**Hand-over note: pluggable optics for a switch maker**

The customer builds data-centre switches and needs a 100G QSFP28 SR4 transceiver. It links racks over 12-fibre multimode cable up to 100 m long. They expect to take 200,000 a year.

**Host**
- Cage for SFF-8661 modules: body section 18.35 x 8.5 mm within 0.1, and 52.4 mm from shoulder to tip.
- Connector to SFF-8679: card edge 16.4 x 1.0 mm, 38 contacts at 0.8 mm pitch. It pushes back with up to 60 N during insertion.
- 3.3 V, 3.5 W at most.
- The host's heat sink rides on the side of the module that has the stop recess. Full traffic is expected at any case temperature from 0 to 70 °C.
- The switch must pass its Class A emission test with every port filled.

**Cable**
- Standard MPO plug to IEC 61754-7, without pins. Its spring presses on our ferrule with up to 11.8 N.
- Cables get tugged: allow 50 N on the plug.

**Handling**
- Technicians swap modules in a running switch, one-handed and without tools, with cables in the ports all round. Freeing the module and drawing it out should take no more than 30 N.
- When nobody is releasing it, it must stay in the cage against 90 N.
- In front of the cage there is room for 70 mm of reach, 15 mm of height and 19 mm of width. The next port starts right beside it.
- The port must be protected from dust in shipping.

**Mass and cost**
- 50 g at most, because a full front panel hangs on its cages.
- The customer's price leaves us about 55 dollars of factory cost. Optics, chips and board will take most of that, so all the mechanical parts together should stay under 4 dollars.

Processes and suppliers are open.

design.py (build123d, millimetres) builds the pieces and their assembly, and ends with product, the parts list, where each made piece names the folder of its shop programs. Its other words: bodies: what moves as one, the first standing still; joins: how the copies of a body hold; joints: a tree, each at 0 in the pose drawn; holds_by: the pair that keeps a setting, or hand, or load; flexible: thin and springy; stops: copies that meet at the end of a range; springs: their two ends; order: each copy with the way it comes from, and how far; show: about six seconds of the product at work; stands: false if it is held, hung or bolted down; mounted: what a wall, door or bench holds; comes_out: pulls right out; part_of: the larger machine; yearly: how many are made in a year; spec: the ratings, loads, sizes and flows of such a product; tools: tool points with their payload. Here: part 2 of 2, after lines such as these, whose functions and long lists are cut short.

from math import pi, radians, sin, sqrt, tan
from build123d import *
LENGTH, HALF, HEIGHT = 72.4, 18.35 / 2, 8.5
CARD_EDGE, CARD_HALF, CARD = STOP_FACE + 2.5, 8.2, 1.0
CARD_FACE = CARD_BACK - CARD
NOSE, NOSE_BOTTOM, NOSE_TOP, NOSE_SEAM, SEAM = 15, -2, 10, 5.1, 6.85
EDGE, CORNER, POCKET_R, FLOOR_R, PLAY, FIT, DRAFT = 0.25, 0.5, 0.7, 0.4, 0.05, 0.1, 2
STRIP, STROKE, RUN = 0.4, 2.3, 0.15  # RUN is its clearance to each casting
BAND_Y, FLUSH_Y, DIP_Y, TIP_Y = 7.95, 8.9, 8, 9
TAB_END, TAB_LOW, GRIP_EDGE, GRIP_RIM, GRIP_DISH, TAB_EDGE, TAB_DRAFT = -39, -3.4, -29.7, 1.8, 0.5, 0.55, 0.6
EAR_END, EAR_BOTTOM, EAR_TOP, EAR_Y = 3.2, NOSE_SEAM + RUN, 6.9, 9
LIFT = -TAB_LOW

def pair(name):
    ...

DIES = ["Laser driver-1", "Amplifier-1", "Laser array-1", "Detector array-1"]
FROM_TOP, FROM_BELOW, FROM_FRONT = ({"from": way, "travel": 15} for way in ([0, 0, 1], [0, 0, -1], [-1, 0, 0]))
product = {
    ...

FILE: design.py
    "order": [
        {"group": "jumper", "steps": [{"put": ["MT ferrule-1", "Lens ferrule-1", "Fibre ribbon-1"]}, {"put": pair("Guide pin"), **FROM_FRONT}, {"put": ["Pin keeper-1"], **FROM_BELOW}]},
        {"group": "optics", "steps": [{"put": ["Lens block-1"]}, {"put": ["@jumper"], **FROM_FRONT}, {"put": ["Ferrule clip-1"], **FROM_BELOW}]},
        {"group": "engine", "steps": [{"put": ["Board-1"]}, *[{"put": [die], **FROM_BELOW} for die in DIES],
                                      {"put": ["@optics"], **FROM_BELOW},  # with the lasers lit, the lens is moved to the most light in the fibres and tacked by UV
                                      {"put": ["MPO receptacle-1"], **FROM_FRONT}]},
        {"group": "latch", "steps": [{"put": ["Latch slider-1"]}, {"put": ["Pull tab-1"], **FROM_FRONT}]},  # the tab is moulded in place
        {"group": "lid", "steps": [{"put": ["Cover-1"]}, {"put": pair("Seam gasket"), **FROM_BELOW}, {"put": ["Nose cap-1"], **FROM_TOP},
                                   {"put": ["@latch"], "path": [[-EAR_END - FIT, 0, 0], [0, 0, -15]]},  # the tab's ears pass before the cap's legs, then slide into its notches
                                   {"put": pair("Return spring"), "path": [[-2, 0, 0], [0, 0, -15]]}]},
        {"put": ["Shell-1"]},
        {"put": ["EMI gasket-1", *pair("Side thermal pad")], **FROM_TOP},
        {"put": ["@engine"], **FROM_TOP},
        {"put": ["Thermal pad-1", "EMI gasket-2"], **FROM_TOP},
        {"put": ["@lid"], **FROM_TOP},  # a blade behind each of the cap's legs holds the springs short on their tangs
        {"put": pair("Nose screw") + pair("Rear screw"), **FROM_TOP},
        {"put": ["Flank screw-1"], "from": [0, -1, 0], "travel": 6},
        {"put": ["Flank screw-2"], "from": [0, 1, 0], "travel": 6},
        {"put": ["Label-1"], **FROM_TOP},
        {"put": ["Dust plug-1"], "path": [[-12, 0, 0], [0, 0, 15]]},
    ],
    "show": [{"move": {"uncap": 12}, "seconds": 1.5}, {"move": {"release": STROKE}, "seconds": 1}, {"move": {"release": 0}, "seconds": 0.5},
             {"move": {"release": STROKE}, "seconds": 1}, {"move": {"release": 0}, "seconds": 0.5}, {"move": {"uncap": 0}, "seconds": 1.5}],
    "stands": False, "mounted": ["Shell-1"], "part_of": "network switch",
    "spec": {
        "size": [LENGTH - TAB_END, 2 * TIP_Y + STRIP, NOSE_TOP - TAB_LOW], "grams": 43, "volts": 3.3, "watts": 3.5,
        "mates": [["Shell-1", "QSFP module"], ["MPO receptacle-1", "MPO adapter"], ["MT ferrule-1", "MT ferrule"]],
        "swap": {"pull": [-1, 0, 0], "grip": "Pull tab-1", "release": "release", "tools": False},
        "loads": [{"on": "Pull tab-1", "newtons": 30, "way": [-1, 0, 0]}, {"on": "MT ferrule-1", "newtons": 11.8, "way": [1, 0, 0]},
                  {"on": "MPO receptacle-1", "newtons": 50, "way": [-1, 0, 0]}, {"on": "Board-1", "newtons": 60, "way": [-1, 0, 0], "at": [CARD_EDGE, 0, LIFT + CARD_FACE + CARD / 2]}],
    },
}
